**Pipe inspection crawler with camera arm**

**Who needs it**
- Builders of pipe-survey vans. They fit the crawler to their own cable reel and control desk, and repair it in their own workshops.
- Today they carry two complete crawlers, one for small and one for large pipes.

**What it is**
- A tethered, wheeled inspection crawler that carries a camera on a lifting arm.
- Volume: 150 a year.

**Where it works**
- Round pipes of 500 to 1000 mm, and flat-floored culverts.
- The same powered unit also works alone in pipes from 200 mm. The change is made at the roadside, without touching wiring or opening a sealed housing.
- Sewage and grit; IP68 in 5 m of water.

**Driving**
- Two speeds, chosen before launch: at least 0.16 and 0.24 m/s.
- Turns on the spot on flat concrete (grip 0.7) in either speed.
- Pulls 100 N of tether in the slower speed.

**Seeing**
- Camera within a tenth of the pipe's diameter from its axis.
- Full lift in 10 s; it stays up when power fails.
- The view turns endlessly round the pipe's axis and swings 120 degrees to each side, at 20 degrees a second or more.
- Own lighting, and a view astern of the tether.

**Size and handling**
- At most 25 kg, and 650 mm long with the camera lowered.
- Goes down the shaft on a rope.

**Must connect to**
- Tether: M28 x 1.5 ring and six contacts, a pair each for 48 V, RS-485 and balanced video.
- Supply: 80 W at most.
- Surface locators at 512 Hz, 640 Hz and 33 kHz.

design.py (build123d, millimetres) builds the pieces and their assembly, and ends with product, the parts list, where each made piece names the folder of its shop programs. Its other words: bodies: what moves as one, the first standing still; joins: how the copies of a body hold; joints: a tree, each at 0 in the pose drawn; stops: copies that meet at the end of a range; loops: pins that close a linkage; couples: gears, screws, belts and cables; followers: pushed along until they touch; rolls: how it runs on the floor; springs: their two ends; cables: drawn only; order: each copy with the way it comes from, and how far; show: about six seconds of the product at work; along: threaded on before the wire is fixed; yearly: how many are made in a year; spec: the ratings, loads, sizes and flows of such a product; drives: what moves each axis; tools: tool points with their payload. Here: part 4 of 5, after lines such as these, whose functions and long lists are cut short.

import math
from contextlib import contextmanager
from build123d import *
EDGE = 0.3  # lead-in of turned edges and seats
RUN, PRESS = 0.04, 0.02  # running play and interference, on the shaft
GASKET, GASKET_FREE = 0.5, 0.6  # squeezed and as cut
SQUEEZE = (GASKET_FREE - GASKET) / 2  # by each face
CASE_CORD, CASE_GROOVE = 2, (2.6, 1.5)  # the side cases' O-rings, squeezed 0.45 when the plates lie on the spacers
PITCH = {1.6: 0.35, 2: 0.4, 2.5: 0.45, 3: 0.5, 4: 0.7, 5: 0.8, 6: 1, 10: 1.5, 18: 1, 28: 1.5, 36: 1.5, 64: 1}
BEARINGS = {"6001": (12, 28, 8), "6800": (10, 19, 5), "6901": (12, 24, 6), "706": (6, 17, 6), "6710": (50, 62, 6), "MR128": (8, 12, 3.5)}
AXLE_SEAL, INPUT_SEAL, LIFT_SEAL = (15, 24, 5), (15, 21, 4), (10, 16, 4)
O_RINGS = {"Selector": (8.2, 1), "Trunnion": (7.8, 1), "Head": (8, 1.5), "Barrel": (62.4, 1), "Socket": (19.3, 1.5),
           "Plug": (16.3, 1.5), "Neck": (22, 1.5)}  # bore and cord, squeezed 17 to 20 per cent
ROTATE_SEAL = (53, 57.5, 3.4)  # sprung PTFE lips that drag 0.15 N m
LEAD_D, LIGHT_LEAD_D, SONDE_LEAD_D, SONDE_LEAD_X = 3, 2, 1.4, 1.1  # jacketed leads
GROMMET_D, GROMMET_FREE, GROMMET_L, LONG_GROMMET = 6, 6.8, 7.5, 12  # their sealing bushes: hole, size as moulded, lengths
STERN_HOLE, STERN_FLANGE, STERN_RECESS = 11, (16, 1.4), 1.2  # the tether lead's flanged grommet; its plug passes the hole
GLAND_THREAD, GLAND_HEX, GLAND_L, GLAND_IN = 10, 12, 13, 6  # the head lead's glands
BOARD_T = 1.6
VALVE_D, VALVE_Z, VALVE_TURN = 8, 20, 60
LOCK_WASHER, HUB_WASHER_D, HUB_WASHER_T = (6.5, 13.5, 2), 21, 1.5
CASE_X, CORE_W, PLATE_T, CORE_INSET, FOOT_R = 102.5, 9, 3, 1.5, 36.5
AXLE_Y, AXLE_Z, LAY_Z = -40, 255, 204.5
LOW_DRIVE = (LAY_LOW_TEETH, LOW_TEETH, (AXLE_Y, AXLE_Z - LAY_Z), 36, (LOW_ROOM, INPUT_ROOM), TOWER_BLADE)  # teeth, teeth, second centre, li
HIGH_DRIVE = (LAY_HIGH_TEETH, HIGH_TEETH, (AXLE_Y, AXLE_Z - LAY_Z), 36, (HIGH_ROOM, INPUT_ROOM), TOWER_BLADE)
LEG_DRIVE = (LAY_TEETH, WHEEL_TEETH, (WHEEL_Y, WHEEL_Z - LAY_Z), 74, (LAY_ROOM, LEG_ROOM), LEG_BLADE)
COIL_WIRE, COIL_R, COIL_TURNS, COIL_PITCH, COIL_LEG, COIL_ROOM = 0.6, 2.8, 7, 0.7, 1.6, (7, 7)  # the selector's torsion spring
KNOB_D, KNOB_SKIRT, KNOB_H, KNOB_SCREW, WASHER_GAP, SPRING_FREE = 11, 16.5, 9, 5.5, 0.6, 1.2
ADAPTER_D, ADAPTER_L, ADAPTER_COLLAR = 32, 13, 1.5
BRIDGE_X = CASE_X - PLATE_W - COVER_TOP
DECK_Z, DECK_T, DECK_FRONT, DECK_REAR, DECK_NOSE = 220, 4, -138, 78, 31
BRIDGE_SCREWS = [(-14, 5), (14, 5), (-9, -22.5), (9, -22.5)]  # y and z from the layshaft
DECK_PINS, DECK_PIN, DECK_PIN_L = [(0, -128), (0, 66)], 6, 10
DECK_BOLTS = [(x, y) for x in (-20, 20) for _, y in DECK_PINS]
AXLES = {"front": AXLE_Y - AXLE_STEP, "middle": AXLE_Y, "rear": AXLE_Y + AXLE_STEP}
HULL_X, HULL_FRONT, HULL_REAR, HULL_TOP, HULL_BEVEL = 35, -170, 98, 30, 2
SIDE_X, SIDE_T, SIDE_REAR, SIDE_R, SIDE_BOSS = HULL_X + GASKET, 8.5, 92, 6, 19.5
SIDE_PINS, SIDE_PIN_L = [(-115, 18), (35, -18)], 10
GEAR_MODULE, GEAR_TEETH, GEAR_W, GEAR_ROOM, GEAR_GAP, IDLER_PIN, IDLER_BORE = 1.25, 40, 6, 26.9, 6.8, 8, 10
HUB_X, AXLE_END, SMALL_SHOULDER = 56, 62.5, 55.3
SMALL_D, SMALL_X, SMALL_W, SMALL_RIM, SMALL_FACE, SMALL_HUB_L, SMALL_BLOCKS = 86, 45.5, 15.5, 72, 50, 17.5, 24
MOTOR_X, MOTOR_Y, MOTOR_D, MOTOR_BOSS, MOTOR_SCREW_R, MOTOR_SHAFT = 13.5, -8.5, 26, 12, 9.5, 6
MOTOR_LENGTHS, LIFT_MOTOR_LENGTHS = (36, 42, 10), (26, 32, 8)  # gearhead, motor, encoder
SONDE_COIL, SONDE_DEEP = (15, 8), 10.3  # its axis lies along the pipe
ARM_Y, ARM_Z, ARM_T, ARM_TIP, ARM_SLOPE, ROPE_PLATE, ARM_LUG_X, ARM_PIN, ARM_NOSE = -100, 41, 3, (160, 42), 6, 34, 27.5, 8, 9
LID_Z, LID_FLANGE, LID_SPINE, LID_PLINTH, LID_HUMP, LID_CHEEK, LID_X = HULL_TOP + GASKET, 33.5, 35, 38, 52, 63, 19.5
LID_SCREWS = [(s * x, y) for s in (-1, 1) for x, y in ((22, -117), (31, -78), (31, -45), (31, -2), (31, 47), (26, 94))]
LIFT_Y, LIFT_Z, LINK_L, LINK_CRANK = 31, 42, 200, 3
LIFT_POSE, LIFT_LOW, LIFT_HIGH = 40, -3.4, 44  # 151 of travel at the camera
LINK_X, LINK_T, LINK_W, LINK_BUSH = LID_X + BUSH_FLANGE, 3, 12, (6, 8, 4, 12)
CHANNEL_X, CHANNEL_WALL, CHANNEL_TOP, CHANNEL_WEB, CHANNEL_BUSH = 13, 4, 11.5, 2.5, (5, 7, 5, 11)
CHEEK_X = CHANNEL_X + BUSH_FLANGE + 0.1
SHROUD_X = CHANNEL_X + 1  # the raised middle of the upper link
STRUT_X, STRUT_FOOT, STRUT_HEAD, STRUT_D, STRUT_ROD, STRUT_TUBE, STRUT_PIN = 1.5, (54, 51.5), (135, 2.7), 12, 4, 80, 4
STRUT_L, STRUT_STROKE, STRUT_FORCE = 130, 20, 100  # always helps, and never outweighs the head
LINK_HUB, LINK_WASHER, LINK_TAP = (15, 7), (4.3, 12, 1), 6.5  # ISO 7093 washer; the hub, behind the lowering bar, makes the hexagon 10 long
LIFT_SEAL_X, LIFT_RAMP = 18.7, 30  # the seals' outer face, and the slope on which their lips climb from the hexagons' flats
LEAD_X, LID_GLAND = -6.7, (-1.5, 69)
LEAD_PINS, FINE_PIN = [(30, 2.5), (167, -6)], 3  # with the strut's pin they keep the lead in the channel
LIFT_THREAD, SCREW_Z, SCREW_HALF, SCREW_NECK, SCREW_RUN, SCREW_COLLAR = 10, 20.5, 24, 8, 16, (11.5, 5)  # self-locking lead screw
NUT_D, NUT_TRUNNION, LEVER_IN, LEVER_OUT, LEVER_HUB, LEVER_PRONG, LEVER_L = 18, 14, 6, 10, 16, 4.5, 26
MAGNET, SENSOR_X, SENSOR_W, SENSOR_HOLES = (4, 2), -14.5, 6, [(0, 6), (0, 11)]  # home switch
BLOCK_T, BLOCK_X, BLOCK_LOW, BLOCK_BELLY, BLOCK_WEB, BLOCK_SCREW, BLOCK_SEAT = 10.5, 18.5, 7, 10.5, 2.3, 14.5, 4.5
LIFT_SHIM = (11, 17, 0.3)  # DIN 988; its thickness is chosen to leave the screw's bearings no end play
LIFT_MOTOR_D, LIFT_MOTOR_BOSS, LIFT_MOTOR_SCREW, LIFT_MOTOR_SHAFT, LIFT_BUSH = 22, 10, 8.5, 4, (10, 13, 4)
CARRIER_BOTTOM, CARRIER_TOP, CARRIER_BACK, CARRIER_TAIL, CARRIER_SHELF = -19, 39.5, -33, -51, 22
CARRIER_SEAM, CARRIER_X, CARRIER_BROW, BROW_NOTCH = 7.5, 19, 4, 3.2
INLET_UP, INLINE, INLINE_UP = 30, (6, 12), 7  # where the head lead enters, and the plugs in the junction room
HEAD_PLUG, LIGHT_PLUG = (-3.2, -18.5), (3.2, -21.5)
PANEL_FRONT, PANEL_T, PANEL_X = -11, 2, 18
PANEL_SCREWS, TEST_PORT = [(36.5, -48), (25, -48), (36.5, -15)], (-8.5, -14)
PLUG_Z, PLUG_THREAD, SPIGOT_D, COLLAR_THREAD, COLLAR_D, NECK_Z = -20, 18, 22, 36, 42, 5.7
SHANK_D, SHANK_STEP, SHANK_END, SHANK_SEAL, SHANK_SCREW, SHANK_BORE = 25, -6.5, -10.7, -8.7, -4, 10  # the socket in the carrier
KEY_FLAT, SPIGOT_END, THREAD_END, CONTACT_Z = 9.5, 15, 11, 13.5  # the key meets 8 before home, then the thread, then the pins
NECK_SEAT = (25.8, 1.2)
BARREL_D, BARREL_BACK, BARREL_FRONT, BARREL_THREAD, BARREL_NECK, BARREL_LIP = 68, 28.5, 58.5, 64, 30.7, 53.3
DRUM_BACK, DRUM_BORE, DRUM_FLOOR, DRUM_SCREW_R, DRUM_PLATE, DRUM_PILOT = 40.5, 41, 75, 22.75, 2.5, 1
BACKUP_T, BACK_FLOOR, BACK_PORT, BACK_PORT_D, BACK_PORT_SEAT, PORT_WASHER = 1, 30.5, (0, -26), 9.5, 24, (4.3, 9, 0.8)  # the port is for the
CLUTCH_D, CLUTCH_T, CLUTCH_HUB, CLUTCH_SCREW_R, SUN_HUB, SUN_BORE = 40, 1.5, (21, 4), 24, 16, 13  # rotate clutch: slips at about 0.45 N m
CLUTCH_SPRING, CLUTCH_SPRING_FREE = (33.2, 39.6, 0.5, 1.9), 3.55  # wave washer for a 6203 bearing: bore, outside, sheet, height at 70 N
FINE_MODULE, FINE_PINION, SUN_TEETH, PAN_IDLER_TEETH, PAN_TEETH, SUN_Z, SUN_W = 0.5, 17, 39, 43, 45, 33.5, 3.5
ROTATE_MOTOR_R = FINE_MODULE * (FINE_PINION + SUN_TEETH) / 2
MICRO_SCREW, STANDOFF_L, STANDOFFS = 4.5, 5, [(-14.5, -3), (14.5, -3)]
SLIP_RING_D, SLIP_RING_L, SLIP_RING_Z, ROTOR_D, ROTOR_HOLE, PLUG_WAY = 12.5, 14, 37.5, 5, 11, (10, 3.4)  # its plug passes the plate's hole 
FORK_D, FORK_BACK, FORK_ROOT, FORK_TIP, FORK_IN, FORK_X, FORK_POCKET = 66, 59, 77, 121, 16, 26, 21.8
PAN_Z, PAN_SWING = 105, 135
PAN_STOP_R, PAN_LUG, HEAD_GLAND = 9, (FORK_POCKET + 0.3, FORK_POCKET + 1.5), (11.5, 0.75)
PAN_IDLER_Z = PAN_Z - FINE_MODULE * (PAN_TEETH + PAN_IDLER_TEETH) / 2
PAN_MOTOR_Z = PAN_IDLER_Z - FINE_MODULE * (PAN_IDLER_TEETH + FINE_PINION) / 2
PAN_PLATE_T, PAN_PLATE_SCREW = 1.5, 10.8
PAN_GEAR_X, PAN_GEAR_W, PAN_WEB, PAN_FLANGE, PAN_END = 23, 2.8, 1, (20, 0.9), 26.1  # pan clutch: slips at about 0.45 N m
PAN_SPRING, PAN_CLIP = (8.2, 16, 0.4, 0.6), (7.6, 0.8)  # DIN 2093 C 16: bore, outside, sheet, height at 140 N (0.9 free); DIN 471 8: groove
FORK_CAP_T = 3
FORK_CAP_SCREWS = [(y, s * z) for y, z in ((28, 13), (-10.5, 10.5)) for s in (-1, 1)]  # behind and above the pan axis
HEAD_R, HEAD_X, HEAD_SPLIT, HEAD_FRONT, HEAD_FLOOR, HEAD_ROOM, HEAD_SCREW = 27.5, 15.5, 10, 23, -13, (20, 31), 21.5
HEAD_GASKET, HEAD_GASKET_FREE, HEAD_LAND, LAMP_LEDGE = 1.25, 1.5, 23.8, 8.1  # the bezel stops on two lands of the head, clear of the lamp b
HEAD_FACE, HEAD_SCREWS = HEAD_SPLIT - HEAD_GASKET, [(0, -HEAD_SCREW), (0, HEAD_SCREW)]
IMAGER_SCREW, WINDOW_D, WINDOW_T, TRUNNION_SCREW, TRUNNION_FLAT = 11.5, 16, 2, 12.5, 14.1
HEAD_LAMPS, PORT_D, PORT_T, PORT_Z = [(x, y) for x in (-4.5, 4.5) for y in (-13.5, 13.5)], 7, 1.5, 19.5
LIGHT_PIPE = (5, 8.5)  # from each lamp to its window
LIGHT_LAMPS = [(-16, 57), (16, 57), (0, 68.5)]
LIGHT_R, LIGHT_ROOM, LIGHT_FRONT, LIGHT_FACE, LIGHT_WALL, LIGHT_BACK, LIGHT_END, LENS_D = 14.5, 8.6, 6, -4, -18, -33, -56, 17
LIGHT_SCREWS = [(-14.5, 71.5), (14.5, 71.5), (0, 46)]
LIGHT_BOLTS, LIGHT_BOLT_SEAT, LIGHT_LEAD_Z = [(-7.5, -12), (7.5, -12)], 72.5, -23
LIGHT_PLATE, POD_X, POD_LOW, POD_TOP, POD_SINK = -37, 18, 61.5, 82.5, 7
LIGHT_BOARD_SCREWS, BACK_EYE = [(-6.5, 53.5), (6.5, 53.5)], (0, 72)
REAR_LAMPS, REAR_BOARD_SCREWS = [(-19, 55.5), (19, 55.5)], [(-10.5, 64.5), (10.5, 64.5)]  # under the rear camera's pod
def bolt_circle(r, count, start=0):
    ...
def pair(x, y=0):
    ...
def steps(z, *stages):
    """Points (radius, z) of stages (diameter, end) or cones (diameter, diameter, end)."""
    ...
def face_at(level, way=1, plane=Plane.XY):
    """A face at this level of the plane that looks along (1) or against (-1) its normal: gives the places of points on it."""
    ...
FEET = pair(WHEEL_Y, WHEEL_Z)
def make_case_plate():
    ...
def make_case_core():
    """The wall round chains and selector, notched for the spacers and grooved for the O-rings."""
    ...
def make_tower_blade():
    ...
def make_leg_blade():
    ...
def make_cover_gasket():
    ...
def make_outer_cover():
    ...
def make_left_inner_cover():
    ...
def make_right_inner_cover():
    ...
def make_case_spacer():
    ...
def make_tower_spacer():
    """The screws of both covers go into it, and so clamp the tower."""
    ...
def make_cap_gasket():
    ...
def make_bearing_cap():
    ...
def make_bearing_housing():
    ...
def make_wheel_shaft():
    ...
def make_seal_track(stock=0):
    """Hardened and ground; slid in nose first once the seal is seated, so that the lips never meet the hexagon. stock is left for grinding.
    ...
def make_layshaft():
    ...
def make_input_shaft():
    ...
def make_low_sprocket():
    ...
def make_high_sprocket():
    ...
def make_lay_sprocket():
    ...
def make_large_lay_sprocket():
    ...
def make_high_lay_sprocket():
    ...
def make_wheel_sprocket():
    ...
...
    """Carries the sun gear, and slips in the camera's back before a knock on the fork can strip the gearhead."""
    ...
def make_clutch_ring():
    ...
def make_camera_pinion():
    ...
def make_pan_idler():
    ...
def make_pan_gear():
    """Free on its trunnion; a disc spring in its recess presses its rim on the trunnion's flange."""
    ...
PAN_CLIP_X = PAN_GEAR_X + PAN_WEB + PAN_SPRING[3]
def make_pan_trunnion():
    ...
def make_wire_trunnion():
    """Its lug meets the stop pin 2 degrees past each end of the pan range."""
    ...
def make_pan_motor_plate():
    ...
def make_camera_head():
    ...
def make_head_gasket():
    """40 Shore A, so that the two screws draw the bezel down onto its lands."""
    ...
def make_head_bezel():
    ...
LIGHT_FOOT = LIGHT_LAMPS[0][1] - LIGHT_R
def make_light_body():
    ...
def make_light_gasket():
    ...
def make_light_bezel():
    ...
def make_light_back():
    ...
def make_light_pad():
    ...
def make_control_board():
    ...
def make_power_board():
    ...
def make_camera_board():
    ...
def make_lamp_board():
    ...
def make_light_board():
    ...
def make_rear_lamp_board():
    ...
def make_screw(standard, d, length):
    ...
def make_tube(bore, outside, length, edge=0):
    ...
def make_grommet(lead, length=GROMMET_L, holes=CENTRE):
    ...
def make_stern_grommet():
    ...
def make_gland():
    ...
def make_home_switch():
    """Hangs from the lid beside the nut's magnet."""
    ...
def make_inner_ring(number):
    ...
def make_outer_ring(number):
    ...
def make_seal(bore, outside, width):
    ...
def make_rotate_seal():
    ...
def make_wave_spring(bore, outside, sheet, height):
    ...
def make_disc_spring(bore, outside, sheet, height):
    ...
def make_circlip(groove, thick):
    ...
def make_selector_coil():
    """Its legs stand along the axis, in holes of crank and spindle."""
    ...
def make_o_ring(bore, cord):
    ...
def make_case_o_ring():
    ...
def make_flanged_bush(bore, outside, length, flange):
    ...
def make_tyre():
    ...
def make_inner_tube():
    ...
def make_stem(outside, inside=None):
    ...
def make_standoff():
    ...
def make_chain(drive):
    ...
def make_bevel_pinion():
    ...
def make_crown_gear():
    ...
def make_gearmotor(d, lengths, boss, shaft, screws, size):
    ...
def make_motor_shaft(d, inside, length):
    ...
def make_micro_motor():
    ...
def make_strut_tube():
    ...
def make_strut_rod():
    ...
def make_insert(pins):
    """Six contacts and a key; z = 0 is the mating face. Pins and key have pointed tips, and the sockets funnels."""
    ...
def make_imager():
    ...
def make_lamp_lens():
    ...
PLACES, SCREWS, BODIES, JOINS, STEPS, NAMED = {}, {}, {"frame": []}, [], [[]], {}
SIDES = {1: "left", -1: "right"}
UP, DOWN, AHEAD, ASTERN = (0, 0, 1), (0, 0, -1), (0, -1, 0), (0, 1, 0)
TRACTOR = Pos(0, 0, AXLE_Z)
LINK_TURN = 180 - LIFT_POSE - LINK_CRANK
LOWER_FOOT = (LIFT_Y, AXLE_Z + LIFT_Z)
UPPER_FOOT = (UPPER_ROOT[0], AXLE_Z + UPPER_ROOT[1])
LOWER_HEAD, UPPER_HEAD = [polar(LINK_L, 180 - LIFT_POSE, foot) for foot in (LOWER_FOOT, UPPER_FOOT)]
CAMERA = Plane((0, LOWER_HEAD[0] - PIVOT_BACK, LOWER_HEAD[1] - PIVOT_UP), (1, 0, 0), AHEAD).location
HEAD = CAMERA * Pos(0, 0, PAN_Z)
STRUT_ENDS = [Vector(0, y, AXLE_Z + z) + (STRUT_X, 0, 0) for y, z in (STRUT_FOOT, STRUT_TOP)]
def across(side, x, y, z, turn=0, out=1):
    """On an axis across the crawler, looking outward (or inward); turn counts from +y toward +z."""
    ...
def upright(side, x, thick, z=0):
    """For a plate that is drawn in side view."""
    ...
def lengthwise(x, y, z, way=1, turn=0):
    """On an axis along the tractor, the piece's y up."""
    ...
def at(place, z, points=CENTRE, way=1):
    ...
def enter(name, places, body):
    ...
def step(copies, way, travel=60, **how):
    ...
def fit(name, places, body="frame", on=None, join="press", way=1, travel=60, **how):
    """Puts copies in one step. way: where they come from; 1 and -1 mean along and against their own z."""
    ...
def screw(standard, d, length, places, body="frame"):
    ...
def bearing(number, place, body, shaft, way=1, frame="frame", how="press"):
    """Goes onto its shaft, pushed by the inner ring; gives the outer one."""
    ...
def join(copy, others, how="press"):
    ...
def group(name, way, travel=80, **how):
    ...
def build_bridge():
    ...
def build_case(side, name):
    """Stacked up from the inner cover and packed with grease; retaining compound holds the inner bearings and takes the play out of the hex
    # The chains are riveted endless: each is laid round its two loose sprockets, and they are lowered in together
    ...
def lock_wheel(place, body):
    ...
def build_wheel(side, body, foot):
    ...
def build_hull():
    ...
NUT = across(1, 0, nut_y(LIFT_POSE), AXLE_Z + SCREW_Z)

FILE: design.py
def build_lid():
    fit("Lid gasket", TRACTOR * Pos(0, 0, HULL_TOP - SQUEEZE))
    with group("lid", UP):
        lid, pivot = fit("Lid", TRACTOR), across(1, 0, *LOWER_FOOT, LINK_TURN)
        fit("Cable gland", at(TRACTOR, LID_PLINTH, [LID_GLAND]))
        with group("lift drive", DOWN):
            axis = lengthwise(0, LIFT_Y, SCREW_Z)
            blocks = [lengthwise(0, LIFT_FACE, SCREW_Z), lengthwise(0, REAR_BLOCK + BLOCK_T, SCREW_Z, -1)]
            front = fit("Thrust block", blocks[0])
            step(enter("Lift motor", blocks[0], "frame") + enter("Lift motor shaft", blocks[0], "lift screw"), AHEAD)
            screw("ISO4762", 2, 6, at(blocks[0], BLOCK_WEB, pair(LIFT_MOTOR_SCREW)))
            with group("lift screw", ASTERN):
                shaft = fit("Lift screw", axis, "lift screw")
                fit("Lift nut", NUT, "lift nut", way=ASTERN)
                rings = [bearing("706", at(axis, way * SCREW_HALF, way=way)[0], "lift screw", shaft) for way in (-1, 1)]
            join(front, rings[:1], "glue")
            screw("ISO4026", 3, 4, axis * end_face(1, LIFT_MOTOR_SHAFT / 2 + 3.5)([(0, SCREW_GRIP)])[0], "lift screw")
            with group("rear block", ASTERN):
                fit("Thrust block", blocks[1], on=rings[1], join="glue")
                fit("Lift shim", at(axis, SCREW_HALF + BEARINGS["706"][2]), way=AHEAD)
            levers = [fit("Lift lever", at(pivot, x), "lower links", way=side) for side, x in zip(SIDES, (LEVER_IN, -LEVER_OUT))]
        screw("ISO4762", 3, 10, at(TRACTOR, SCREW_Z + BLOCK_SEAT, BLOCK_SCREWS, -1))
        join(fit("Lift shaft", pivot, "lower links"), levers, "glue")
        for side in SIDES:
            fit("Lift bush", across(side, LEVER_OUT + 0.1, *LOWER_FOOT), on=lid)
            fit("Lift seal", across(side, LIFT_SEAL_X, *LOWER_FOOT), on=lid)
        fit("Home magnet", at(NUT, -LEVER_OUT), "lift nut", "Lift nut-1", "glue", -1)
        fit("Home switch", TRACTOR * Pos(SENSOR_X, nut_y(LIFT_LOW), LID_Z), way=DOWN)
        screw("ISO4762", 2, 6, at(TRACTOR, LID_Z - 2.5, SENSOR_SCREWS, -1))
    screw("ISO10642", 3, 8, at(TRACTOR, LID_FLANGE, LID_SCREWS))


UPPER_LINK = across(-1, 0, *UPPER_FOOT, LINK_TURN)


def build_elevator():
    foot, top = STRUT_ENDS
    with group("upper link", UP):
        link = fit("Upper link", UPPER_LINK, "upper link")
        for side in SIDES:
            fit("Upper link bush", [across(side, CHANNEL_X, *p) for p in (UPPER_FOOT, UPPER_HEAD)], "upper link", link)
        step(enter("Gas spring tube", Plane(top, (1, 0, 0), foot - top).location, "strut tube")
             + enter("Gas spring rod", Plane(foot, (1, 0, 0), top - foot).location, "strut rod"), DOWN)
        fit("Strut head pin", across(1, -SHROUD_X, top.Y, top.Z), "upper link", link)
        fit("Lead pin", at(UPPER_LINK, -SHROUD_X, LEAD_PINS), "upper link", link)
    fit("Strut foot pin", across(1, -PANEL_X, foot.Y, foot.Z), on="Lid-1")
    with group("carrier", AHEAD):
        carrier = fit("Carrier", CAMERA, "carrier")
        fit("Cable gland", at(CAMERA, CARRIER_BACK, [(0, INLET_UP)], -1), "carrier")
        join(carrier, [screw("ISO4026", 4, 5, CAMERA * side_face(1, CARRIER_X)([TEST_PORT])[0], "carrier")], "glue")  # thread sealant
    for side, name in SIDES.items():
        fit("Pivot stud", across(side, CHEEK_X, *UPPER_FOOT), on="Lid-1", join="glue")  # thread lock
        fit("Pivot stud", across(side, CHEEK_X, *UPPER_HEAD), "carrier", carrier, "glue")
        fit(f"{name.title()} panel", CAMERA * Plane.YZ.offset(min(side * PANEL_X, side * (PANEL_X + PANEL_T))).location, "carrier", way=side)
        screw("ISO10642", 2, 5, [CAMERA * p for p in side_face(side, PANEL_X + PANEL_T)(PANEL_SCREWS)], "carrier")
        with group(f"{name} link", (side, 0, 0)):
            link = fit("Lower link", across(-1, -max(side * LINK_X, side * (LINK_X + LINK_T)), *LOWER_FOOT, LINK_TURN), "lower links")
            hub = fit("Link hub", across(side, LINK_X + LINK_T, *LOWER_FOOT, LINK_TURN), "lower links", link, "weld")  # TIG, on a hexagon mandrel
            fit("Lower link bush", across(side, LINK_X, *LOWER_HEAD, out=-1), "lower links", link)
        join("Lift shaft-1", [link, hub], "glue")  # retaining compound takes the play out of the hexagon
        fit("Link washer", across(side, LIFT_END, *LOWER_FOOT), "lower links")
        join("Lift shaft-1", [screw("ISO7380", 4, 6, at(PLACES["Link washer"][-1], LINK_WASHER[2]), "lower links")], "glue")  # thread lock
        fit("Pivot screw", across(side, LID_X, *LOWER_HEAD), "carrier", carrier, "glue")  # thread lock


def build_fittings():
    with group("lowering arm", ASTERN, 300):  # TIG fillet welds
        plate = fit("Rope plate", TRACTOR * Pos(0, *ROPE_ROOT) * Rot(-ARM_SLOPE, 0, 0), "lowering arm")
        bars = [fit("Lowering bar", upright(side, SIDE_X, ARM_T, AXLE_Z), "lowering arm", plate, "weld", (side, 0, 0)) for side in SIDES]
    for side, bar in zip(SIDES, bars):
        fit("Arm buffer", lengthwise(side * (SIDE_X + ARM_T / 2), 0, ARM_Z + ARM_NOSE), "lowering arm", bar, "glue", UP)
        fit("Arm screw", across(side, HULL_X, ARM_Y, AXLE_Z + ARM_Z), on="Lid-1", join="glue")  # thread lock
    for side, name in SIDES.items():
        for which in ("front", "rear"):
            body, place = f"{name} {which} axle", across(side, SMALL_X, AXLES[which], AXLE_Z)
            with group(body, (side, 0, 0)):
                hub = fit("Small hub", place, body)
                fit("Small tyre", place, body, hub, "glue")
                fit("Hub washer", at(place, SMALL_FLOOR - HUB_WASHER_T), body, hub, "glue", -1)
            lock_wheel(at(place, SMALL_HUB_L)[0], body)
        fit("Axle adapter", across(side, HUB_X, AXLE_Y, AXLE_Z), f"{name} drive")
        screw("ISO10642", 6, 16, across(side, HUB_X + ADAPTER_L, AXLE_Y, AXLE_Z), f"{name} drive")


def in_fork(side, x, z, turn=0):
    spot = (CAMERA * Pos(0, 0, z)).position
    return across(side, x, spot.Y, spot.Z, turn)


def build_fork():
    fork, width = fit("Camera fork", CAMERA, "fork"), BEARINGS["MR128"][2]
    with group("head", AHEAD):
        head = fit("Camera head", HEAD, "head")
        for side in SIDES:
            fit("Head O-ring", in_fork(side, (HEAD_X - HEAD_GLAND[1] + FORK_IN) / 2, PAN_Z), "head")
        fit("Imager", at(HEAD, HEAD_FLOOR), "head")
        screw("ISO4762", 2, 6, at(HEAD, HEAD_FLOOR + 2.5, [(0, -IMAGER_SCREW), (0, IMAGER_SCREW)]), "head")
    for side, piece in ((1, "Pan trunnion"), (-1, "Wire trunnion")):
        fit("Trunnion O-ring", in_fork(side, FORK_POCKET - width - 0.7, PAN_Z), "fork")
        with group(piece.lower(), (side, 0, 0)):
            trunnion = fit(piece, in_fork(side, 0, PAN_Z), "head", head, "glue")  # retaining compound seals it in the head
            join(fork, [bearing("MR128", in_fork(side, FORK_POCKET - width, PAN_Z), "head", trunnion, -1, "fork", "glue")], "glue")
    fit("Pan gear", in_fork(1, 0, PAN_Z), "pan gear")
    fit("Pan spring", in_fork(1, PAN_GEAR_X + PAN_WEB, PAN_Z), "head")
    fit("Pan circlip", in_fork(1, PAN_CLIP_X, PAN_Z), "head")
    screw("ISO4026", 3, 5, at(HEAD, BEARINGS["MR128"][0] / 2 + 4.5, pair(TRUNNION_SCREW)), "head")
    fit("Lamp board", at(HEAD, LAMP_LEDGE), "head", head, "glue")  # two dabs of silicone
    fit("Head gasket", at(HEAD, HEAD_FACE - (HEAD_GASKET_FREE - HEAD_GASKET) / 2), "head")
    bezel = fit("Head bezel", HEAD, "head")
    screw("ISO4762", 2, 6, at(HEAD, HEAD_SPLIT + 2, HEAD_SCREWS), "head")
    fit("Window", at(HEAD, HEAD_FRONT - WINDOW_T - 2), "head", bezel, "glue")
    for k, lamp in enumerate(HEAD_LAMPS):
        with group(f"lamp port {k + 1}", AHEAD):  # clear cement; air round the pipe keeps the light in it
            window = fit("Lamp window", at(HEAD, PORT_Z, [lamp]), "head", bezel, "glue")
            fit("Light pipe", at(HEAD, PORT_Z, [lamp], -1), "head", window, "glue")
    mount = in_fork(1, FORK_POCKET - PAN_PLATE_T, PAN_MOTOR_Z, 90)
    with group("pan motor", (1, 0, 0)):
        fit("Pan motor plate", mount, "fork")
        step(enter("Camera motor", mount, "fork") + enter("Camera motor shaft", mount * Rot(0, 0, -90), "pan motor"), (-1, 0, 0))
        screw("ISO7046", 1.6, 3, at(mount, PAN_PLATE_T, pair(MICRO_SCREW)), "fork")
        fit("Camera pinion", in_fork(1, FORK_POCKET + 0.3, PAN_MOTOR_Z), "pan motor", "Camera motor shaft-1", "glue")
    screw("ISO4762", 2, 4, at(mount, PAN_PLATE_T, pair(PAN_PLATE_SCREW)), "fork")
    fit("Pan stop pin", in_fork(-1, FORK_POCKET - 4.5, PAN_Z - PAN_STOP_R), "fork", fork)
    fit("Pan idler pin", in_fork(1, FORK_POCKET - 4, PAN_IDLER_Z), "fork", fork)
    fit("Pan idler", in_fork(1, FORK_POCKET + 0.1, PAN_IDLER_Z), "pan idler")
    for side in SIDES:
        fit("Fork gasket", in_fork(side, FORK_X - SQUEEZE, PAN_Z), "fork")
        fit("Fork cap", in_fork(side, FORK_X + GASKET, PAN_Z), "fork")
        screw("ISO4762", 2, 4, at(PLACES["Fork cap"][-1], FORK_CAP_T - 2, FORK_CAP_SCREWS), "fork")
    return fork


DRUM = CAMERA * Pos(0, 0, DRUM_BACK)


def build_camera():
    with group("camera", AHEAD):
        fork = build_fork()
        fit("Seal sleeve", CAMERA, "fork", fork, "glue", -1)
        barrel = fit("Camera barrel", CAMERA, "carrier", way=-1)
        fit("Rotate seal", at(CAMERA, SEAL_FRONT), "carrier", barrel, way=-1)
        fit("Backup ring", CAMERA, "carrier", way=-1)
        for z in (BEARINGS["6710"][2], 0):
            join(barrel, [bearing("6710", at(DRUM, z)[0], "fork", fork, -1, "carrier")], "glue")
        with group("rotate drive", ASTERN):
            plate, mount = fit("Drum plate", DRUM, "fork"), at(DRUM, DRUM_PILOT, [(0, -ROTATE_MOTOR_R)], -1)[0]
            step(enter("Camera motor", mount, "fork") + enter("Long camera motor shaft", mount * Rot(0, 0, 90), "rotate motor"), AHEAD)
            screw("ISO7046", 1.6, 5, at(mount, DRUM_PLATE + DRUM_PILOT, pair(MICRO_SCREW)), "fork")
            fit("Camera pinion", mount * Pos(0, 0, DRUM_BACK + DRUM_PILOT - SUN_Z - SUN_W) * Rot(0, 0, 90), "rotate motor", "Long camera motor shaft-1", "glue")
            fit("Standoff", at(DRUM, DRUM_PILOT, STANDOFFS), "fork")
            fit("Camera board", at(DRUM, DRUM_PILOT + STANDOFF_L), "fork")
            screw("ISO4762", 2, 4, at(DRUM, DRUM_PILOT + STANDOFF_L + BOARD_T, STANDOFFS), "fork")
        screw("ISO4762", 2, 6, at(DRUM, -DRUM_PLATE, bolt_circle(DRUM_SCREW_R, 4, 45), -1), "fork")
        with group("camera back", ASTERN):  # hangs on the slip ring's spare lead while the drum is screwed shut, or opened
            back = fit("Camera back", CAMERA, "carrier")
            with group("rotate clutch", AHEAD):
                fit("Sun gear", CAMERA * Rot(0, 0, -90), "sun gear", fit("Clutch disc", CAMERA, "sun gear"))
            fit("Clutch spring", at(CAMERA, CLUTCH_Z + CLUTCH_T), "carrier")
            fit("Clutch ring", at(CAMERA, BACK_FLOOR), "carrier")
            screw("ISO7380", 2.5, 5, at(CAMERA, BACK_FLOOR + CLUTCH_T, CLUTCH_SCREWS), "carrier")
            ring, rotor = enter("Slip ring", at(CAMERA, SLIP_RING_Z), "carrier") + enter("Slip ring rotor", at(CAMERA, SLIP_RING_Z), "fork")
            step([ring, rotor], AHEAD)
            join(back, [ring], "glue")
            join(plate, [fit("Rotor grommet", at(DRUM, -DRUM_PLATE), "fork", rotor)])  # only pushed into the plate: it turns the rotor, and comes away with the back
            fit("Plug insert", at(CAMERA, CONTACT_Z), "carrier", back, "glue", -1)  # wired outside, to the leads that hang from the bore
            fit("Barrel O-ring", at(CAMERA, BARREL_BACK + 1.1), "carrier")
        fit("Port washer", at(CAMERA, BACK_PORT_SEAT, [BACK_PORT], -1), "carrier", travel=15)
        screw("ISO7380", 4, 6, at(PLACES["Port washer"][0], PORT_WASHER[2]), "carrier")


def build_light():
    fit("Light lead seal", CAMERA * end_face(1, (CARRIER_TOP + LIGHT_FOOT - LONG_GROMMET) / 2)([(0, LIGHT_LEAD_Z)])[0], "carrier", "Carrier-1")
    fit("Light pad", CAMERA * Pos(0, CARRIER_TOP) * Rot(-90, 0, 0), "carrier")
    with group("light", UP):
        fit("Light body", CAMERA, "carrier", "Light lead seal-1")
        fit("Light board", at(CAMERA, LIGHT_FACE), "carrier")
        screw("ISO4762", 2, 5, at(CAMERA, LIGHT_FACE + BOARD_T, LIGHT_BOARD_SCREWS), "carrier")
        fit("Light gasket", at(CAMERA, LIGHT_FACE - SQUEEZE), "carrier")
        with group("light front", AHEAD):
            fit("Lamp lens", at(CAMERA, LIGHT_FACE + BOARD_T, LIGHT_LAMPS), "carrier", fit("Light bezel", CAMERA, "carrier"), "glue", -1)
        screw("ISO4762", 2.5, 12, at(CAMERA, LIGHT_FRONT - 2.7, LIGHT_SCREWS), "carrier")
    screw("ISO4762", 4, 40, [CAMERA * p for p in end_face(1, LIGHT_BOLT_SEAT)(LIGHT_BOLTS)], "carrier")


def close_light():
    """The light's lead is drawn back through its seal first, and laid in a turn."""
    fit("Light gasket", at(CAMERA, LIGHT_BACK - SQUEEZE), "carrier", way=-1)
    with group("light rear", ASTERN):
        back = fit("Light back", CAMERA, "carrier")
        fit("Window", at(CAMERA, LIGHT_END, [BACK_EYE]), "carrier", back, "glue", -1)
        fit("Rear camera", at(CAMERA, LIGHT_END + 6, [BACK_EYE]), "carrier", back, "glue")
        fit("Lamp window", at(CAMERA, LIGHT_PLATE, REAR_LAMPS), "carrier", back, "glue", -1)
        fit("Rear lamp board", at(CAMERA, LIGHT_BACK), "carrier")
        screw("ISO4762", 2, 5, at(CAMERA, LIGHT_BACK + BOARD_T, REAR_BOARD_SCREWS), "carrier")
    screw("ISO4762", 2.5, 20, at(CAMERA, LIGHT_END + POD_SINK, LIGHT_SCREWS[:2], -1), "carrier")
    screw("ISO4762", 2.5, 8, at(CAMERA, LIGHT_PLATE, LIGHT_SCREWS[2:], -1), "carrier")


def build():
    build_bridge()
    for side, name in SIDES.items():
        with group(f"{name} case", (side, 0, 0)):
            build_case(side, name)
        screw("ISO7380", 4, 10, [across(side, BRIDGE_X - PLATE_T, y, LAY_Z + z, out=-1) for y, z in BRIDGE_SCREWS])
    with group("tractor", UP, 120):
        build_hull()
        build_lid()
        build_elevator()
        build_fittings()
    screw("ISO7380", 6, 10, face_at(DECK_Z, -1)(DECK_BOLTS))
    for side, name in SIDES.items():
        for which, foot in zip(("front", "rear"), FEET):
            build_wheel(side, f"{name} {which} wheel", foot)
    with group("socket", AHEAD):
        socket = fit("Camera socket", CAMERA, "carrier")
        fit("Socket insert", at(CAMERA, CONTACT_Z), "carrier", socket, "glue")
        fit("Neck O-ring", at(CAMERA, NECK_Z + NECK_SEAT[1] / 2), "carrier")
        fit("Locking collar", CAMERA, "carrier", way=-1)
        fit("Socket O-ring", at(CAMERA, SHANK_SEAL), "carrier", way=-1)
    for side in SIDES:
        screw("ISO10642", 3, 10, CAMERA * side_face(side, CARRIER_X)([(0, SHANK_SCREW)])[0], "carrier")
    build_light()
    port = CAMERA * end_face(-1, CARRIER_BOTTOM)([(0, PLUG_Z)])[0]
    fit("In-line plug", [CAMERA * p for p in end_face(1, INLINE_UP)([HEAD_PLUG, LIGHT_PLUG])], "carrier", way=DOWN)  # mated below the port, then pushed up
    fit("Plug O-ring", at(port, -1), "carrier")
    fit("Carrier plug", port, "carrier")
    close_light()
    build_camera()


build()


def copies(name, piece=None):
    piece = piece or make_screw(*SCREWS[name])
    return [place * piece for place in PLACES[name]]


if __name__ == "__main__":
    assembly = Compound(children=[
        *copies("Deck", make_deck()),  # Deck
        *copies("Bridge arch", make_bridge_arch()),  # Bridge arch
        *copies("Deck rib", make_deck_rib()),  # Deck rib
        *copies("Bridge flange", make_bridge_flange()),  # Bridge flange
        *copies("Deck pin", make_tube(0, DECK_PIN, DECK_PIN_L, 0.6)),  # Deck pin
        *copies("Case core", make_case_core()),  # Case core
        *copies("Selector stop pin", make_tube(0, FINE_PIN, 12, EDGE)),  # Selector stop pin
        *copies("Selector crank", make_selector_crank()),  # Selector crank
        *copies("Selector coil", make_selector_coil()),  # Selector coil
        *copies("Selector spindle", make_selector_spindle()),  # Selector spindle
        *copies("Selector O-ring", make_o_ring(*O_RINGS["Selector"])),  # Selector O-ring
        *copies("Selector spring", make_wave_spring(10.2, 16, 0.15, WASHER_GAP)),  # Selector spring
        *copies("Selector knob", make_selector_knob()),  # Selector knob
        *copies("Set screw M3x3"),  # Set screw M3x3
        *copies("Case O-ring", make_case_o_ring()),  # Case O-ring
        *copies("Tower blade", make_tower_blade()),  # Tower blade
        *copies("Leg blade", make_leg_blade()),  # Leg blade
        *copies("Case plate", make_case_plate()),  # Case plate
        *copies("Case spacer", make_case_spacer()),  # Case spacer
        *copies("Tower spacer", make_tower_spacer()),  # Tower spacer
        *copies("Button screw M4x10"),  # Button screw M4x10
        *copies("High sprocket", make_high_sprocket()),  # High sprocket
        *copies("High lay sprocket", make_high_lay_sprocket()),  # High lay sprocket
        *copies("Cover gasket", make_cover_gasket()),  # Cover gasket
        *copies("Left inner cover", make_left_inner_cover()),  # Left inner cover
        *copies("Bearing 6800 inner ring", make_inner_ring("6800")),  # Bearing 6800 inner ring
        *copies("Bearing 6800 outer ring", make_outer_ring("6800")),  # Bearing 6800 outer ring
        *copies("Countersunk screw M3x16"),  # Countersunk screw M3x16
        *copies("Layshaft", make_layshaft()),  # Layshaft
        *copies("Lay sprocket", make_lay_sprocket()),  # Lay sprocket
        *copies("High chain", make_chain(HIGH_DRIVE)),  # High chain
        *copies("Sleeve", make_sleeve()),  # Sleeve
        *copies("Input shaft", make_input_shaft()),  # Input shaft
        *copies("Cap gasket", make_cap_gasket()),  # Cap gasket
        *copies("Bearing cap", make_bearing_cap()),  # Bearing cap
        *copies("Countersunk screw M3x6"),  # Countersunk screw M3x6
        *copies("Bearing 6001 inner ring", make_inner_ring("6001")),  # Bearing 6001 inner ring
        *copies("Bearing 6001 outer ring", make_outer_ring("6001")),  # Bearing 6001 outer ring
        *copies("Wheel shaft", make_wheel_shaft()),  # Wheel shaft
        *copies("Wheel sprocket", make_wheel_sprocket()),  # Wheel sprocket
        *copies("Leg chain", make_chain(LEG_DRIVE)),  # Leg chain
        *copies("Bearing housing", make_bearing_housing()),  # Bearing housing
        *copies("Axle seal", make_seal(*AXLE_SEAL)),  # Axle seal
        *copies("Seal track", make_seal_track()),  # Seal track
        *copies("Large lay sprocket", make_large_lay_sprocket()),  # Large lay sprocket
        *copies("Low sprocket", make_low_sprocket()),  # Low sprocket
        *copies("Low chain", make_chain(LOW_DRIVE)),  # Low chain
        *copies("Outer cover", make_outer_cover()),  # Outer cover
        *copies("Button screw M3x12"),  # Button screw M3x12
        *copies("Input seal", make_seal(*INPUT_SEAL)),  # Input seal
        *copies("Locator", make_locator()),  # Locator
        *copies("Countersunk screw M5x12"),  # Countersunk screw M5x12
        *copies("Right inner cover", make_right_inner_cover()),  # Right inner cover
        *copies("Hull", make_hull()),  # Hull
        *copies("Control board", make_control_board()),  # Control board
        *copies("Button screw M2.5x5"),  # Button screw M2.5x5
        *copies("Power board", make_power_board()),  # Power board
        *copies("Crown gear", make_crown_gear()),  # Crown gear
        *copies("Bearing 6901 inner ring", make_inner_ring("6901")),  # Bearing 6901 inner ring
        *copies("Bearing 6901 outer ring", make_outer_ring("6901")),  # Bearing 6901 outer ring
        *copies("End axle", make_end_axle()),  # End axle

        *copies("Middle axle", make_middle_axle()),  # Middle axle
        *copies("Bulkhead", make_bulkhead()),  # Bulkhead
        *copies("Drive motor", make_gearmotor(MOTOR_D, MOTOR_LENGTHS, MOTOR_BOSS, MOTOR_SHAFT, bolt_circle(MOTOR_SCREW_R, 4, 45), 2.5)),  # Drive motor
        *copies("Drive motor shaft", make_motor_shaft(MOTOR_SHAFT, 6, 18)),  # Drive motor shaft
        *copies("Cap screw M2.5x10"),  # Cap screw M2.5x10
        *copies("Bevel pinion", make_bevel_pinion()),  # Bevel pinion
        *copies("Countersunk screw M3x14"),  # Countersunk screw M3x14
        *copies("Axle gear", make_axle_gear()),  # Axle gear
        *copies("Idler pin", make_tube(0, IDLER_PIN, 12, 0.6)),  # Idler pin
        *copies("Idler gear", make_idler_gear()),  # Idler gear
        *copies("Idler bush", make_tube(IDLER_PIN + RUN, IDLER_BORE, GEAR_W + 0.5, 0.2)),  # Idler bush
        *copies("Side pin", make_tube(0, FINE_PIN, SIDE_PIN_L, EDGE)),  # Side pin
        *copies("Side gasket", make_side_gasket()),  # Side gasket
        *copies("Side cover", make_side_cover()),  # Side cover
        *copies("Twin lead seal", make_grommet(SONDE_LEAD_D, holes=pair(SONDE_LEAD_X))),  # Twin lead seal
        *copies("Sonde block", make_sonde_block()),  # Sonde block
        *copies("Sonde coil", make_tube(0, *SONDE_COIL, EDGE)),  # Sonde coil
        *copies("Button screw M3x16"),  # Button screw M3x16
        *copies("Lead seal", make_stern_grommet()),  # Lead seal
        *copies("Tail bracket", make_tail_bracket()),  # Tail bracket
        *copies("Countersunk screw M3x8"),  # Countersunk screw M3x8
        *copies("Tail shell", make_tail_shell()),  # Tail shell
        *copies("Socket insert", make_insert(pins=False)),  # Socket insert
        *copies("Tail potting", make_tail_potting()),  # Tail potting
        *copies("Wave washer", make_tube(6.4, 12, 0.5)),  # Wave washer
        *copies("Tail cap", make_tail_cap()),  # Tail cap
        *copies("Button screw M2.5x6"),  # Button screw M2.5x6
        *copies("Fill valve", make_stem(steps(-6, (5, 0), (10, 3), (6, 5), (9, 13)))),  # Fill valve
        *copies("Lid gasket", make_lid_gasket()),  # Lid gasket
        *copies("Lid", make_lid()),  # Lid
        *copies("Lift lever", make_lift_lever()),  # Lift lever
        *copies("Lift shaft", make_lift_shaft()),  # Lift shaft
        *copies("Lift bush", make_tube(*LIFT_BUSH, 0.2)),  # Lift bush
        *copies("Lift seal", make_seal(LIFT_SEAL[0] - RUN, *LIFT_SEAL[1:])),  # Lift seal
        *copies("Cable gland", make_gland()),  # Cable gland
        *copies("Thrust block", make_thrust_block()),  # Thrust block
        *copies("Lift motor", make_gearmotor(LIFT_MOTOR_D, LIFT_MOTOR_LENGTHS, LIFT_MOTOR_BOSS, LIFT_MOTOR_SHAFT, pair(LIFT_MOTOR_SCREW), 2)),  # Lift motor
        *copies("Lift motor shaft", make_motor_shaft(LIFT_MOTOR_SHAFT, 6, 16)),  # Lift motor shaft
        *copies("Bearing 706 inner ring", make_inner_ring("706")),  # Bearing 706 inner ring
        *copies("Bearing 706 outer ring", make_outer_ring("706")),  # Bearing 706 outer ring
        *copies("Lift shim", make_tube(*LIFT_SHIM)),  # Lift shim
        *copies("Lift screw", make_lift_screw()),  # Lift screw
        *copies("Lift nut", make_lift_nut()),  # Lift nut
        *copies("Home magnet", make_tube(0, *MAGNET)),  # Home magnet
        *copies("Home switch", make_home_switch()),  # Home switch
        *copies("Set screw M3x4"),  # Set screw M3x4
        *copies("Cap screw M3x10"),  # Cap screw M3x10
        *copies("Upper link", make_upper_link()),  # Upper link
        *copies("Upper link bush", make_flanged_bush(*CHANNEL_BUSH)),  # Upper link bush
        *copies("Gas spring tube", make_strut_tube()),  # Gas spring tube
        *copies("Gas spring rod", make_strut_rod()),  # Gas spring rod
        *copies("Strut head pin", make_tube(0, STRUT_PIN, 2 * SHROUD_X, 0.4)),  # Strut head pin
        *copies("Lead pin", make_tube(0, FINE_PIN, 2 * SHROUD_X, EDGE)),  # Lead pin
        *copies("Strut foot pin", make_tube(0, STRUT_PIN, 2 * PANEL_X, 0.4)),  # Strut foot pin
        *copies("Carrier", make_carrier()),  # Carrier
        *copies("Plug O-ring", make_o_ring(*O_RINGS["Plug"])),  # Plug O-ring
        *copies("Carrier plug", make_carrier_plug()),  # Carrier plug
        *copies("Set screw M4x5"),  # Set screw M4x5
        *copies("Pivot stud", make_pivot_stud()),  # Pivot stud
        *copies("Left panel", make_left_panel()),  # Left panel
        *copies("Countersunk screw M2x5"),  # Countersunk screw M2x5
        *copies("Lower link", make_lower_link()),  # Lower link
        *copies("Link hub", make_link_hub()),  # Link hub
        *copies("Lower link bush", make_flanged_bush(*LINK_BUSH)),  # Lower link bush
        *copies("Link washer", make_tube(*LINK_WASHER)),  # Link washer
        *copies("Button screw M4x6"),  # Button screw M4x6
        *copies("Pivot screw", make_pivot_screw()),  # Pivot screw
        *copies("Right panel", make_right_panel()),  # Right panel
        *copies("Rope plate", make_rope_plate()),  # Rope plate
        *copies("Lowering bar", make_lowering_bar()),  # Lowering bar
        *copies("Arm buffer", make_arm_buffer()),  # Arm buffer
        *copies("Arm screw", make_arm_screw()),  # Arm screw
        *copies("Small hub", make_small_hub()),  # Small hub
        *copies("Small tyre", make_small_tyre()),  # Small tyre
        *copies("Hub washer", make_hub_washer()),  # Hub washer
        *copies("Lock washer", make_tube(*LOCK_WASHER)),  # Lock washer
        *copies("Wheel lock", make_wheel_lock()),  # Wheel lock
        *copies("Axle adapter", make_axle_adapter()),  # Axle adapter
        *copies("Countersunk screw M6x16"),  # Countersunk screw M6x16
        *copies("Button screw M6x10"),  # Button screw M6x10
        *copies("Rim", make_rim()),  # Rim
        *copies("Tyre", make_tyre()),  # Tyre
        *copies("Inner tube", make_inner_tube()),  # Inner tube
        *copies("Tyre valve", make_stem(steps(0, (VALVE_D, 10), (6.5, 18), (9.5, 28)))),  # Tyre valve
        *copies("Wheel hub", make_wheel_hub()),  # Wheel hub
        *copies("Button screw M6x16"),  # Button screw M6x16
        *copies("Rim flange", make_rim_flange()),  # Rim flange
        *copies("Camera socket", make_camera_socket()),  # Camera socket
        *copies("Socket O-ring", make_o_ring(*O_RINGS["Socket"])),  # Socket O-ring
        *copies("Locking collar", make_locking_collar()),  # Locking collar
        *copies("Neck O-ring", make_o_ring(*O_RINGS["Neck"])),  # Neck O-ring
        *copies("Countersunk screw M3x10"),  # Countersunk screw M3x10
        *copies("In-line plug", make_tube(0, *INLINE, EDGE)),  # In-line plug
        *copies("Camera fork", make_camera_fork()),  # Camera fork
        *copies("Camera head", make_camera_head()),  # Camera head
        *copies("Head O-ring", make_o_ring(*O_RINGS["Head"])),  # Head O-ring
        *copies("Imager", make_imager()),  # Imager
        *copies("Cap screw M2x6"),  # Cap screw M2x6
        *copies("Trunnion O-ring", make_o_ring(*O_RINGS["Trunnion"])),  # Trunnion O-ring
        *copies("Bearing MR128 inner ring", make_inner_ring("MR128")),  # Bearing MR128 inner ring
        *copies("Bearing MR128 outer ring", make_outer_ring("MR128")),  # Bearing MR128 outer ring
        *copies("Pan trunnion", make_pan_trunnion()),  # Pan trunnion
        *copies("Pan gear", make_pan_gear()),  # Pan gear
        *copies("Pan spring", make_disc_spring(*PAN_SPRING)),  # Pan spring
        *copies("Pan circlip", make_circlip(*PAN_CLIP)),  # Pan circlip
        *copies("Wire trunnion", make_wire_trunnion()),  # Wire trunnion
        *copies("Set screw M3x5"),  # Set screw M3x5
        *copies("Lamp board", make_lamp_board()),  # Lamp board
        *copies("Head gasket", make_head_gasket()),  # Head gasket
        *copies("Head bezel", make_head_bezel()),  # Head bezel
        *copies("Window", make_tube(0, WINDOW_D - 0.1, WINDOW_T, 0.2)),  # Window
        *copies("Lamp window", make_tube(0, PORT_D - 0.1, PORT_T, 0.2)),  # Lamp window
        *copies("Light pipe", make_tube(0, *LIGHT_PIPE)),  # Light pipe
        *copies("Pan motor plate", make_pan_motor_plate()),  # Pan motor plate
        *copies("Camera motor", make_micro_motor()),  # Camera motor
        *copies("Camera motor shaft", make_motor_shaft(3, 4, 5.3)),  # Camera motor shaft
        *copies("Countersunk screw M1.6x3"),  # Countersunk screw M1.6x3
        *copies("Camera pinion", make_camera_pinion()),  # Camera pinion
        *copies("Cap screw M2x4"),  # Cap screw M2x4
        *copies("Pan stop pin", make_tube(0, FINE_PIN, 6, EDGE)),  # Pan stop pin
        *copies("Pan idler pin", make_tube(0, FINE_PIN, 8, EDGE)),  # Pan idler pin
        *copies("Pan idler", make_pan_idler()),  # Pan idler
        *copies("Fork gasket", make_fork_gasket()),  # Fork gasket
        *copies("Fork cap", make_fork_cap()),  # Fork cap
        *copies("Seal sleeve", make_seal_sleeve()),  # Seal sleeve
        *copies("Camera barrel", make_camera_barrel()),  # Camera barrel
        *copies("Rotate seal", make_rotate_seal()),  # Rotate seal
        *copies("Backup ring", make_backup_ring()),  # Backup ring
        *copies("Bearing 6710 inner ring", make_inner_ring("6710")),  # Bearing 6710 inner ring
        *copies("Bearing 6710 outer ring", make_outer_ring("6710")),  # Bearing 6710 outer ring
        *copies("Drum plate", make_drum_plate()),  # Drum plate
        *copies("Long camera motor shaft", make_motor_shaft(3, 4, 10)),  # Long camera motor shaft
        *copies("Countersunk screw M1.6x5"),  # Countersunk screw M1.6x5
        *copies("Standoff", make_standoff()),  # Standoff
        *copies("Camera board", make_camera_board()),  # Camera board
        *copies("Camera back", make_camera_back()),  # Camera back
        *copies("Sun gear", make_sun_gear()),  # Sun gear
        *copies("Clutch disc", make_clutch_disc()),  # Clutch disc
        *copies("Clutch spring", make_wave_spring(*CLUTCH_SPRING)),  # Clutch spring
        *copies("Clutch ring", make_clutch_ring()),  # Clutch ring
        *copies("Rotor grommet", make_tube(ROTOR_D, ROTOR_HOLE + 0.4, DRUM_PLATE + DRUM_PILOT, 0.5)),  # Rotor grommet
        *copies("Port washer", make_tube(*PORT_WASHER)),  # Port washer
        *copies("Slip ring", make_stem(steps(-SLIP_RING_L, (SLIP_RING_D, 0)), steps(-SLIP_RING_L, (0, -8), (ROTOR_D + 0.06, 0)))),  # Slip ring
        *copies("Slip ring rotor", make_stem(steps(-8, (ROTOR_D, DRUM_BACK + DRUM_PILOT - SLIP_RING_Z)))),  # Slip ring rotor
        *copies("Plug insert", make_insert(pins=True)),  # Plug insert
        *copies("Barrel O-ring", make_o_ring(*O_RINGS["Barrel"])),  # Barrel O-ring
        *copies("Light lead seal", make_grommet(LIGHT_LEAD_D, LONG_GROMMET)),  # Light lead seal
        *copies("Light pad", make_light_pad()),  # Light pad
        *copies("Light body", make_light_body()),  # Light body
        *copies("Light board", make_light_board()),  # Light board
        *copies("Cap screw M2x5"),  # Cap screw M2x5
        *copies("Light gasket", make_light_gasket()),  # Light gasket
        *copies("Light bezel", make_light_bezel()),  # Light bezel
        *copies("Lamp lens", make_lamp_lens()),  # Lamp lens
        *copies("Cap screw M2.5x12"),  # Cap screw M2.5x12
        *copies("Light back", make_light_back()),  # Light back
        *copies("Rear camera", make_stem(steps(-3.5, (12.9, 0), (15, 14)))),  # Rear camera
        *copies("Rear lamp board", make_rear_lamp_board()),  # Rear lamp board
        *copies("Cap screw M2.5x20"),  # Cap screw M2.5x20
        *copies("Cap screw M2.5x8"),  # Cap screw M2.5x8
        *copies("Cap screw M4x40"),  # Cap screw M4x40
    ])


# ======== the product
def thread(male, d, start, end, spot=(0, 0)):
    return {"male": male, "d": d, "pitch": PITCH[d], "from": [*spot, start], "to": [*spot, end]}


def made(material, finish, *names, **more):
    return {name: {"folder": name.lower().replace(" ", "_"), "material": material, "finish": finish, **more} for name in names}


def bought(name, material, finish, grams, **more):
    return {"bought": name, "material": material, "finish": finish, "grams": grams, **more}


ALUMINIUM, STAINLESS, SHEET = "aluminium 6061-T6", "stainless steel 316", "stainless steel 304"
WETTED = {"material": STAINLESS, "finish": "stainless steel"}  # pins and washers outside the seals are A4
DRIVE_MOTOR = "planetary gear motor 26 mm, 24 V 30 W, 81:1, 80 rpm, 2.1 N m, encoder"
LIFT_MOTOR = "planetary gear motor 22 mm, 24 V 8 W, 66:1, 115 rpm, 0.35 N m, encoder"
CAMERA_MOTOR = "micro metal gear motor N20, 12 V, 1000:1, 14 rpm, 0.2 N m, encoder"
BEVELS, STRUT = "bevel gear set, module 1, 15 and 30 teeth, hardened, with flatted and hexagon bores", f"gas spring with eyes 4/12, stroke {STRUT_STROKE}, length {STRUT_L}, {STRUT_FORCE} N"
TYRE, SLIP_RING = "pneumatic tyre 2.50-4 with inner tube, 215 x 61, 75 kg", "capsule slip ring 12.5 mm, 6 ways, 2 A"
PIECES = {
    **made(SHEET, "stainless steel", "Case plate", "Deck", "Bridge arch", "Deck rib", "Bridge flange", "Lowering bar", "Rope plate", "Lower link",
           "Left panel", "Right panel", "Pan motor plate", "Hub washer", "Link hub", "Clutch ring"),
    **made(STAINLESS, "stainless steel", "Case spacer", "Tower spacer", "Wheel shaft", "Layshaft", "Input shaft", "Selector spindle", "Selector knob", "Axle adapter",
           "Wheel lock", "End axle", "Middle axle", "Tail bracket", "Tail shell", "Arm screw", "Pivot screw", "Pivot stud",
           "Camera socket", "Wire trunnion", "Pan trunnion"),
    **made(ALUMINIUM, "aluminium", "Outer cover", "Left inner cover", "Right inner cover", "Bearing cap", "Bearing housing", "Rim", "Rim flange", "Wheel hub",
           "Small hub", "Bulkhead", "Thrust block", "Upper link", "Carrier", "Carrier plug", "Camera fork", "Fork cap", "Drum plate", "Backup ring", "Light body", "Light back"),
    **made(ALUMINIUM, "black anodised", "Camera back", "Camera barrel", "Camera head", "Head bezel", "Light bezel"),
    **made("brass C360", "nickel", "Hull", "Lid", "Side cover", "Tail cap", "Locking collar"),
    **made("brass C360", "brass", "Sun gear", "Clutch disc", "Pan idler"),
    **made("stainless steel 420", "bright steel", "Seal sleeve", "Seal track", "Lift shaft"),
    **made("stainless steel 420", "stainless steel", "Locator"),
    **made("stainless spring steel 301", "bright steel", "Tower blade", "Leg blade", flexible=True),
    **made("phosphor bronze", "bronze", "Low sprocket", "High sprocket", "Selector crank", "Lift nut", "Pan gear"),
    **made("alloy steel 42CrMo4", "blackened steel", "Lay sprocket", "Large lay sprocket", "High lay sprocket", "Wheel sprocket", "Sleeve", "Axle gear", "Idler gear",
           "Lift screw", "Lift lever", "Camera pinion"),
    **made("acetal (POM)", "black plastic", "Case core", "Light pad"),
    **made("ABS", "black plastic", "Sonde block"),
    **made("rubber NBR", "black rubber", *[f"{name} gasket" for name in ("Cover", "Cap", "Side", "Lid", "Fork", "Head", "Light")], "Arm buffer", "Small tyre"),
    **made("FR4", "green", "Control board", "Power board", "Camera board", "Lamp board", "Light board", "Rear lamp board"),
    **{name: {"bought": f"{standard} M{d}x{length}", "finish": "stainless steel"} for name, (standard, d, length) in SCREWS.items()},
    **{f"Countersunk screw M1.6x{length}": bought(f"countersunk screw ISO 7046 M1.6x{length}", STAINLESS, "stainless steel", 0.1, threads=[thread(True, 1.6, -1, -length)])
       for length in (3, 5)},
    **{f"Bearing {number} {ring} ring": {"bought": f"BEARING {number}"} for number in ("6001", "6800", "6901") for ring in ("inner", "outer")},
    **{f"Bearing 6710 {ring} ring": bought("thin section ball bearing 6710, 50 x 62 x 6", "steel", "steel", grams) for ring, grams in (("inner", 12), ("outer", 22))},
    **{f"Bearing MR128 {ring} ring": bought("ball bearing MR128, 8 x 12 x 3.5", "steel", "steel", 0.5) for ring in ("inner", "outer")},
    **{f"Bearing 706 {ring} ring": bought("angular contact ball bearing 706A, 6 x 17 x 6", "steel", "steel", grams) for ring, grams in (("inner", 2), ("outer", 4))},
    "Tyre": bought(TYRE, "rubber", "black rubber", 440),
    "Inner tube": bought(TYRE, "butyl rubber", "black rubber", 100),
    "Tyre valve": bought("tyre valve stem with cap, 8 mm", "rubber", "black rubber", 6),
    "Fill valve": bought("nitrogen fill valve M5 with cap and sealing washer", STAINLESS, "stainless steel", 6, threads=[thread(True, 5, 0, -6)]),
    **{f"{name} chain": bought(f"roller chain 04C-1, simplex, {drive[3]} pitches", "steel", "steel", round(0.88 * drive[3]))
       for name, drive in (("Low", LOW_DRIVE), ("High", HIGH_DRIVE), ("Leg", LEG_DRIVE))},
    **{f"{name} seal": bought("radial shaft seal with dust lip and stainless spring, {} x {} x {}, nbr".format(*size), "rubber NBR", "black rubber", grams)
       for name, size, grams in (("Axle", AXLE_SEAL, 4), ("Input", INPUT_SEAL, 2), ("Lift", LIFT_SEAL, 1))},
    **{f"{name} O-ring": {"bought": f"ORING {bore}x{cord}"} for name, (bore, cord) in O_RINGS.items()},
    "Case O-ring": bought(f"O-ring of {CASE_CORD} mm cord, vulcanised endless, 960 round, nbr 70 Shore A", "rubber NBR", "black rubber", 4),
    **{name: bought(f"cable sealing grommet for {leads} in a 6 mm hole, {length} long, nbr", "rubber NBR", "black rubber", 0.3)
       for name, leads, length in (("Twin lead seal", "two 1.4 mm leads", GROMMET_L), ("Light lead seal", "a 2 mm lead", LONG_GROMMET))},
    "Rotate seal": bought("spring-energised PTFE rotary shaft seal {} x {} x {}, light spring".format(*ROTATE_SEAL), "PTFE", "dark grey plastic", 1.8),
    "Lead seal": bought(f"flanged cable sealing grommet for a 3 mm lead in an {STERN_HOLE} mm hole, nbr", "rubber NBR", "black rubber", 1.2),
    "Cable gland": bought("cable gland M10 x 1.5 for a 3 mm lead, IP68, with strain relief and O-ring, nickel-plated brass", "brass", "nickel", 9, threads=[thread(True, GLAND_THREAD, 0, -GLAND_IN)]),
    "Tail potting": bought("two-part polyurethane potting resin for cable joints", "polyurethane", "black plastic", 1.5),
    "Home magnet": {"bought": "MAGNET {}x{}".format(*MAGNET)},
    "Home switch": bought("Hall effect sensor in a flange housing, 3 to 24 V, open collector", "PBT-GF30", "black plastic", 1.2),
    "Wave washer": {"bought": "DIN137 M6", **WETTED},
    "Selector spring": bought(f"stainless three-wave spring washer 10.2 x 16, free height {SPRING_FREE}, 25 N at {WASHER_GAP}", "spring steel", "bright steel", 0.12, flexible=True),
    "Selector coil": bought(f"stainless torsion spring, wire {COIL_WIRE}, mean diameter {2 * COIL_R}, {COIL_TURNS} coils, axial legs", "spring steel", "bright steel", 0.3, flexible=True),
    "Clutch spring": bought("wave spring washer for bearing 6203, {1} x {0} x {2}, free height {4}, 70 N at {3}".format(*CLUTCH_SPRING, CLUTCH_SPRING_FREE), "spring steel", "bright steel", 1.4, flexible=True),
    "Pan spring": bought("disc spring DIN 2093 C, {1} x {0} x {2}, 154 N".format(*PAN_SPRING), "spring steel", "blackened steel", 0.47, flexible=True),
    "Pan circlip": bought("shaft circlip DIN 471 8 x 0.8, groove 7.6 x 0.9", "spring steel", "blackened steel", 0.24, flexible=True),
    "Rotor grommet": bought(f"rubber grommet sleeve for a {ROTOR_D} mm shaft in an {ROTOR_HOLE} mm hole, nbr", "rubber NBR", "black rubber", 0.3),
    "Port washer": {"bought": "NYLON M4"},
    "Lock washer": bought("wedge-locking washer pair M6, {} x {} x {}, stainless steel".format(*LOCK_WASHER), STAINLESS, "stainless steel", 1.6),
    "Deck pin": {"bought": f"ISO2338 {DECK_PIN}x{DECK_PIN_L}", **WETTED},
    "Idler pin": {"bought": f"ISO2338 {IDLER_PIN}x12"},
    **{f"{name} pin": {"bought": f"ISO2338 {FINE_PIN}x{length}"} for name, length in (("Pan idler", 8), ("Pan stop", 6), ("Side", SIDE_PIN_L))},
    **{f"{name} pin": {"bought": f"ISO2338 {FINE_PIN}x{length}", **WETTED} for name, length in (("Selector stop", 12), ("Lead", 2 * SHROUD_X))},
    "Link washer": bought("large washer ISO7093 M4, 12 x 1, stainless steel", SHEET, "stainless steel", 0.8),
    "Strut head pin": {"bought": f"ISO2338 {STRUT_PIN}x{2 * SHROUD_X}", **WETTED},
    "Strut foot pin": {"bought": f"ISO2338 {STRUT_PIN}x{2 * PANEL_X}", **WETTED},
    "Idler bush": bought("sintered bronze bush 8 x 10 x 6.5", "sintered bronze", "bronze", 1.3),
    "Lift bush": bought("sintered bronze bush {} x {} x {}".format(*LIFT_BUSH), "sintered bronze", "bronze", 1.8),
    "Lift shim": bought("shim ring {} x {} x {}, steel, DIN 988".format(*LIFT_SHIM), "steel", "steel", 0.3),
    "Lower link bush": bought("flanged plain bush 6 x 8 x 4, flange 12, plastic", "PA6", "dark grey plastic", 0.2),
    "Upper link bush": bought("flanged plain bush 5 x 7 x 5, flange 11, plastic", "PA6", "dark grey plastic", 0.2),
    "Drive motor": bought(DRIVE_MOTOR, "steel", "steel", 260, threads=[thread(False, 2.5, 0, -5, p) for p in bolt_circle(MOTOR_SCREW_R, 4, 45)]),
    "Drive motor shaft": bought(DRIVE_MOTOR, "steel", "steel", 5),
    "Lift motor": bought(LIFT_MOTOR, "steel", "steel", 120, threads=[thread(False, 2, 0, -5, p) for p in pair(LIFT_MOTOR_SCREW)]),
    "Lift motor shaft": bought(LIFT_MOTOR, "steel", "steel", 2),
    "Camera motor": bought(CAMERA_MOTOR, "steel", "zinc steel", 10.5, threads=[thread(False, 1.6, 0, -2.2, p) for p in pair(MICRO_SCREW)]),
    "Camera motor shaft": bought(CAMERA_MOTOR, "steel", "steel", 0.6),
    "Long camera motor shaft": bought(CAMERA_MOTOR, "steel", "steel", 0.8),
    "Bevel pinion": bought(BEVELS, "steel", "steel", 9),
    "Crown gear": bought(BEVELS, "steel", "steel", 18),
    "Gas spring tube": bought(STRUT, "steel", "black paint", 30),
    "Gas spring rod": bought(STRUT, "steel", "chrome", 8),
    "Sonde coil": bought("transmitter coil {} x {} on a ferrite drum core, 512 Hz to 33 kHz, 24 V 1.2 W".format(*SONDE_COIL), "copper", "copper", 7),
    "Socket insert": bought("sealed connector insert, 6 sockets, keyed, 60 V 5 A", "PBT-GF30", "black plastic", 4),
    "Plug insert": bought("sealed connector insert, 6 pins, keyed, 60 V 5 A", "PBT-GF30", "black plastic", 3),
    "Slip ring": bought(SLIP_RING, "PBT-GF30", "black plastic", 6),
    "Slip ring rotor": bought(SLIP_RING, "PBT-GF30", "black plastic", 1),
    "Standoff": bought("male-female hexagon standoff M2 x 5 + 3, brass", "brass", "brass", 0.5, threads=[thread(True, 2, 0, -3), thread(False, 2, STANDOFF_L, 1.5)]),
    "Imager": bought("colour camera module with M12 lens, 12 V 1 W", "PBT-GF30", "black plastic", 12),
    "Rear camera": bought("miniature colour camera module, 12 V 0.6 W", "PBT-GF30", "black plastic", 5),
    "Window": bought("sapphire window 16 x 2", "glass", "clear", 1.6),
    "Lamp window": bought("glass window 7 x 1.5", "glass", "clear", 0.2),
    "Light pipe": bought("polycarbonate light pipe {} x {}".format(*LIGHT_PIPE), "PC", "clear", 0.2),
    "In-line plug": bought("miniature keyed in-line cable plug and socket, 8 ways, 1 A, mated", "PBT-GF30", "black plastic", 0.8),
    "Lamp lens": bought("polycarbonate LED collimator lens 17 mm, 30 degrees", "PC", "clear", 1.2),
}
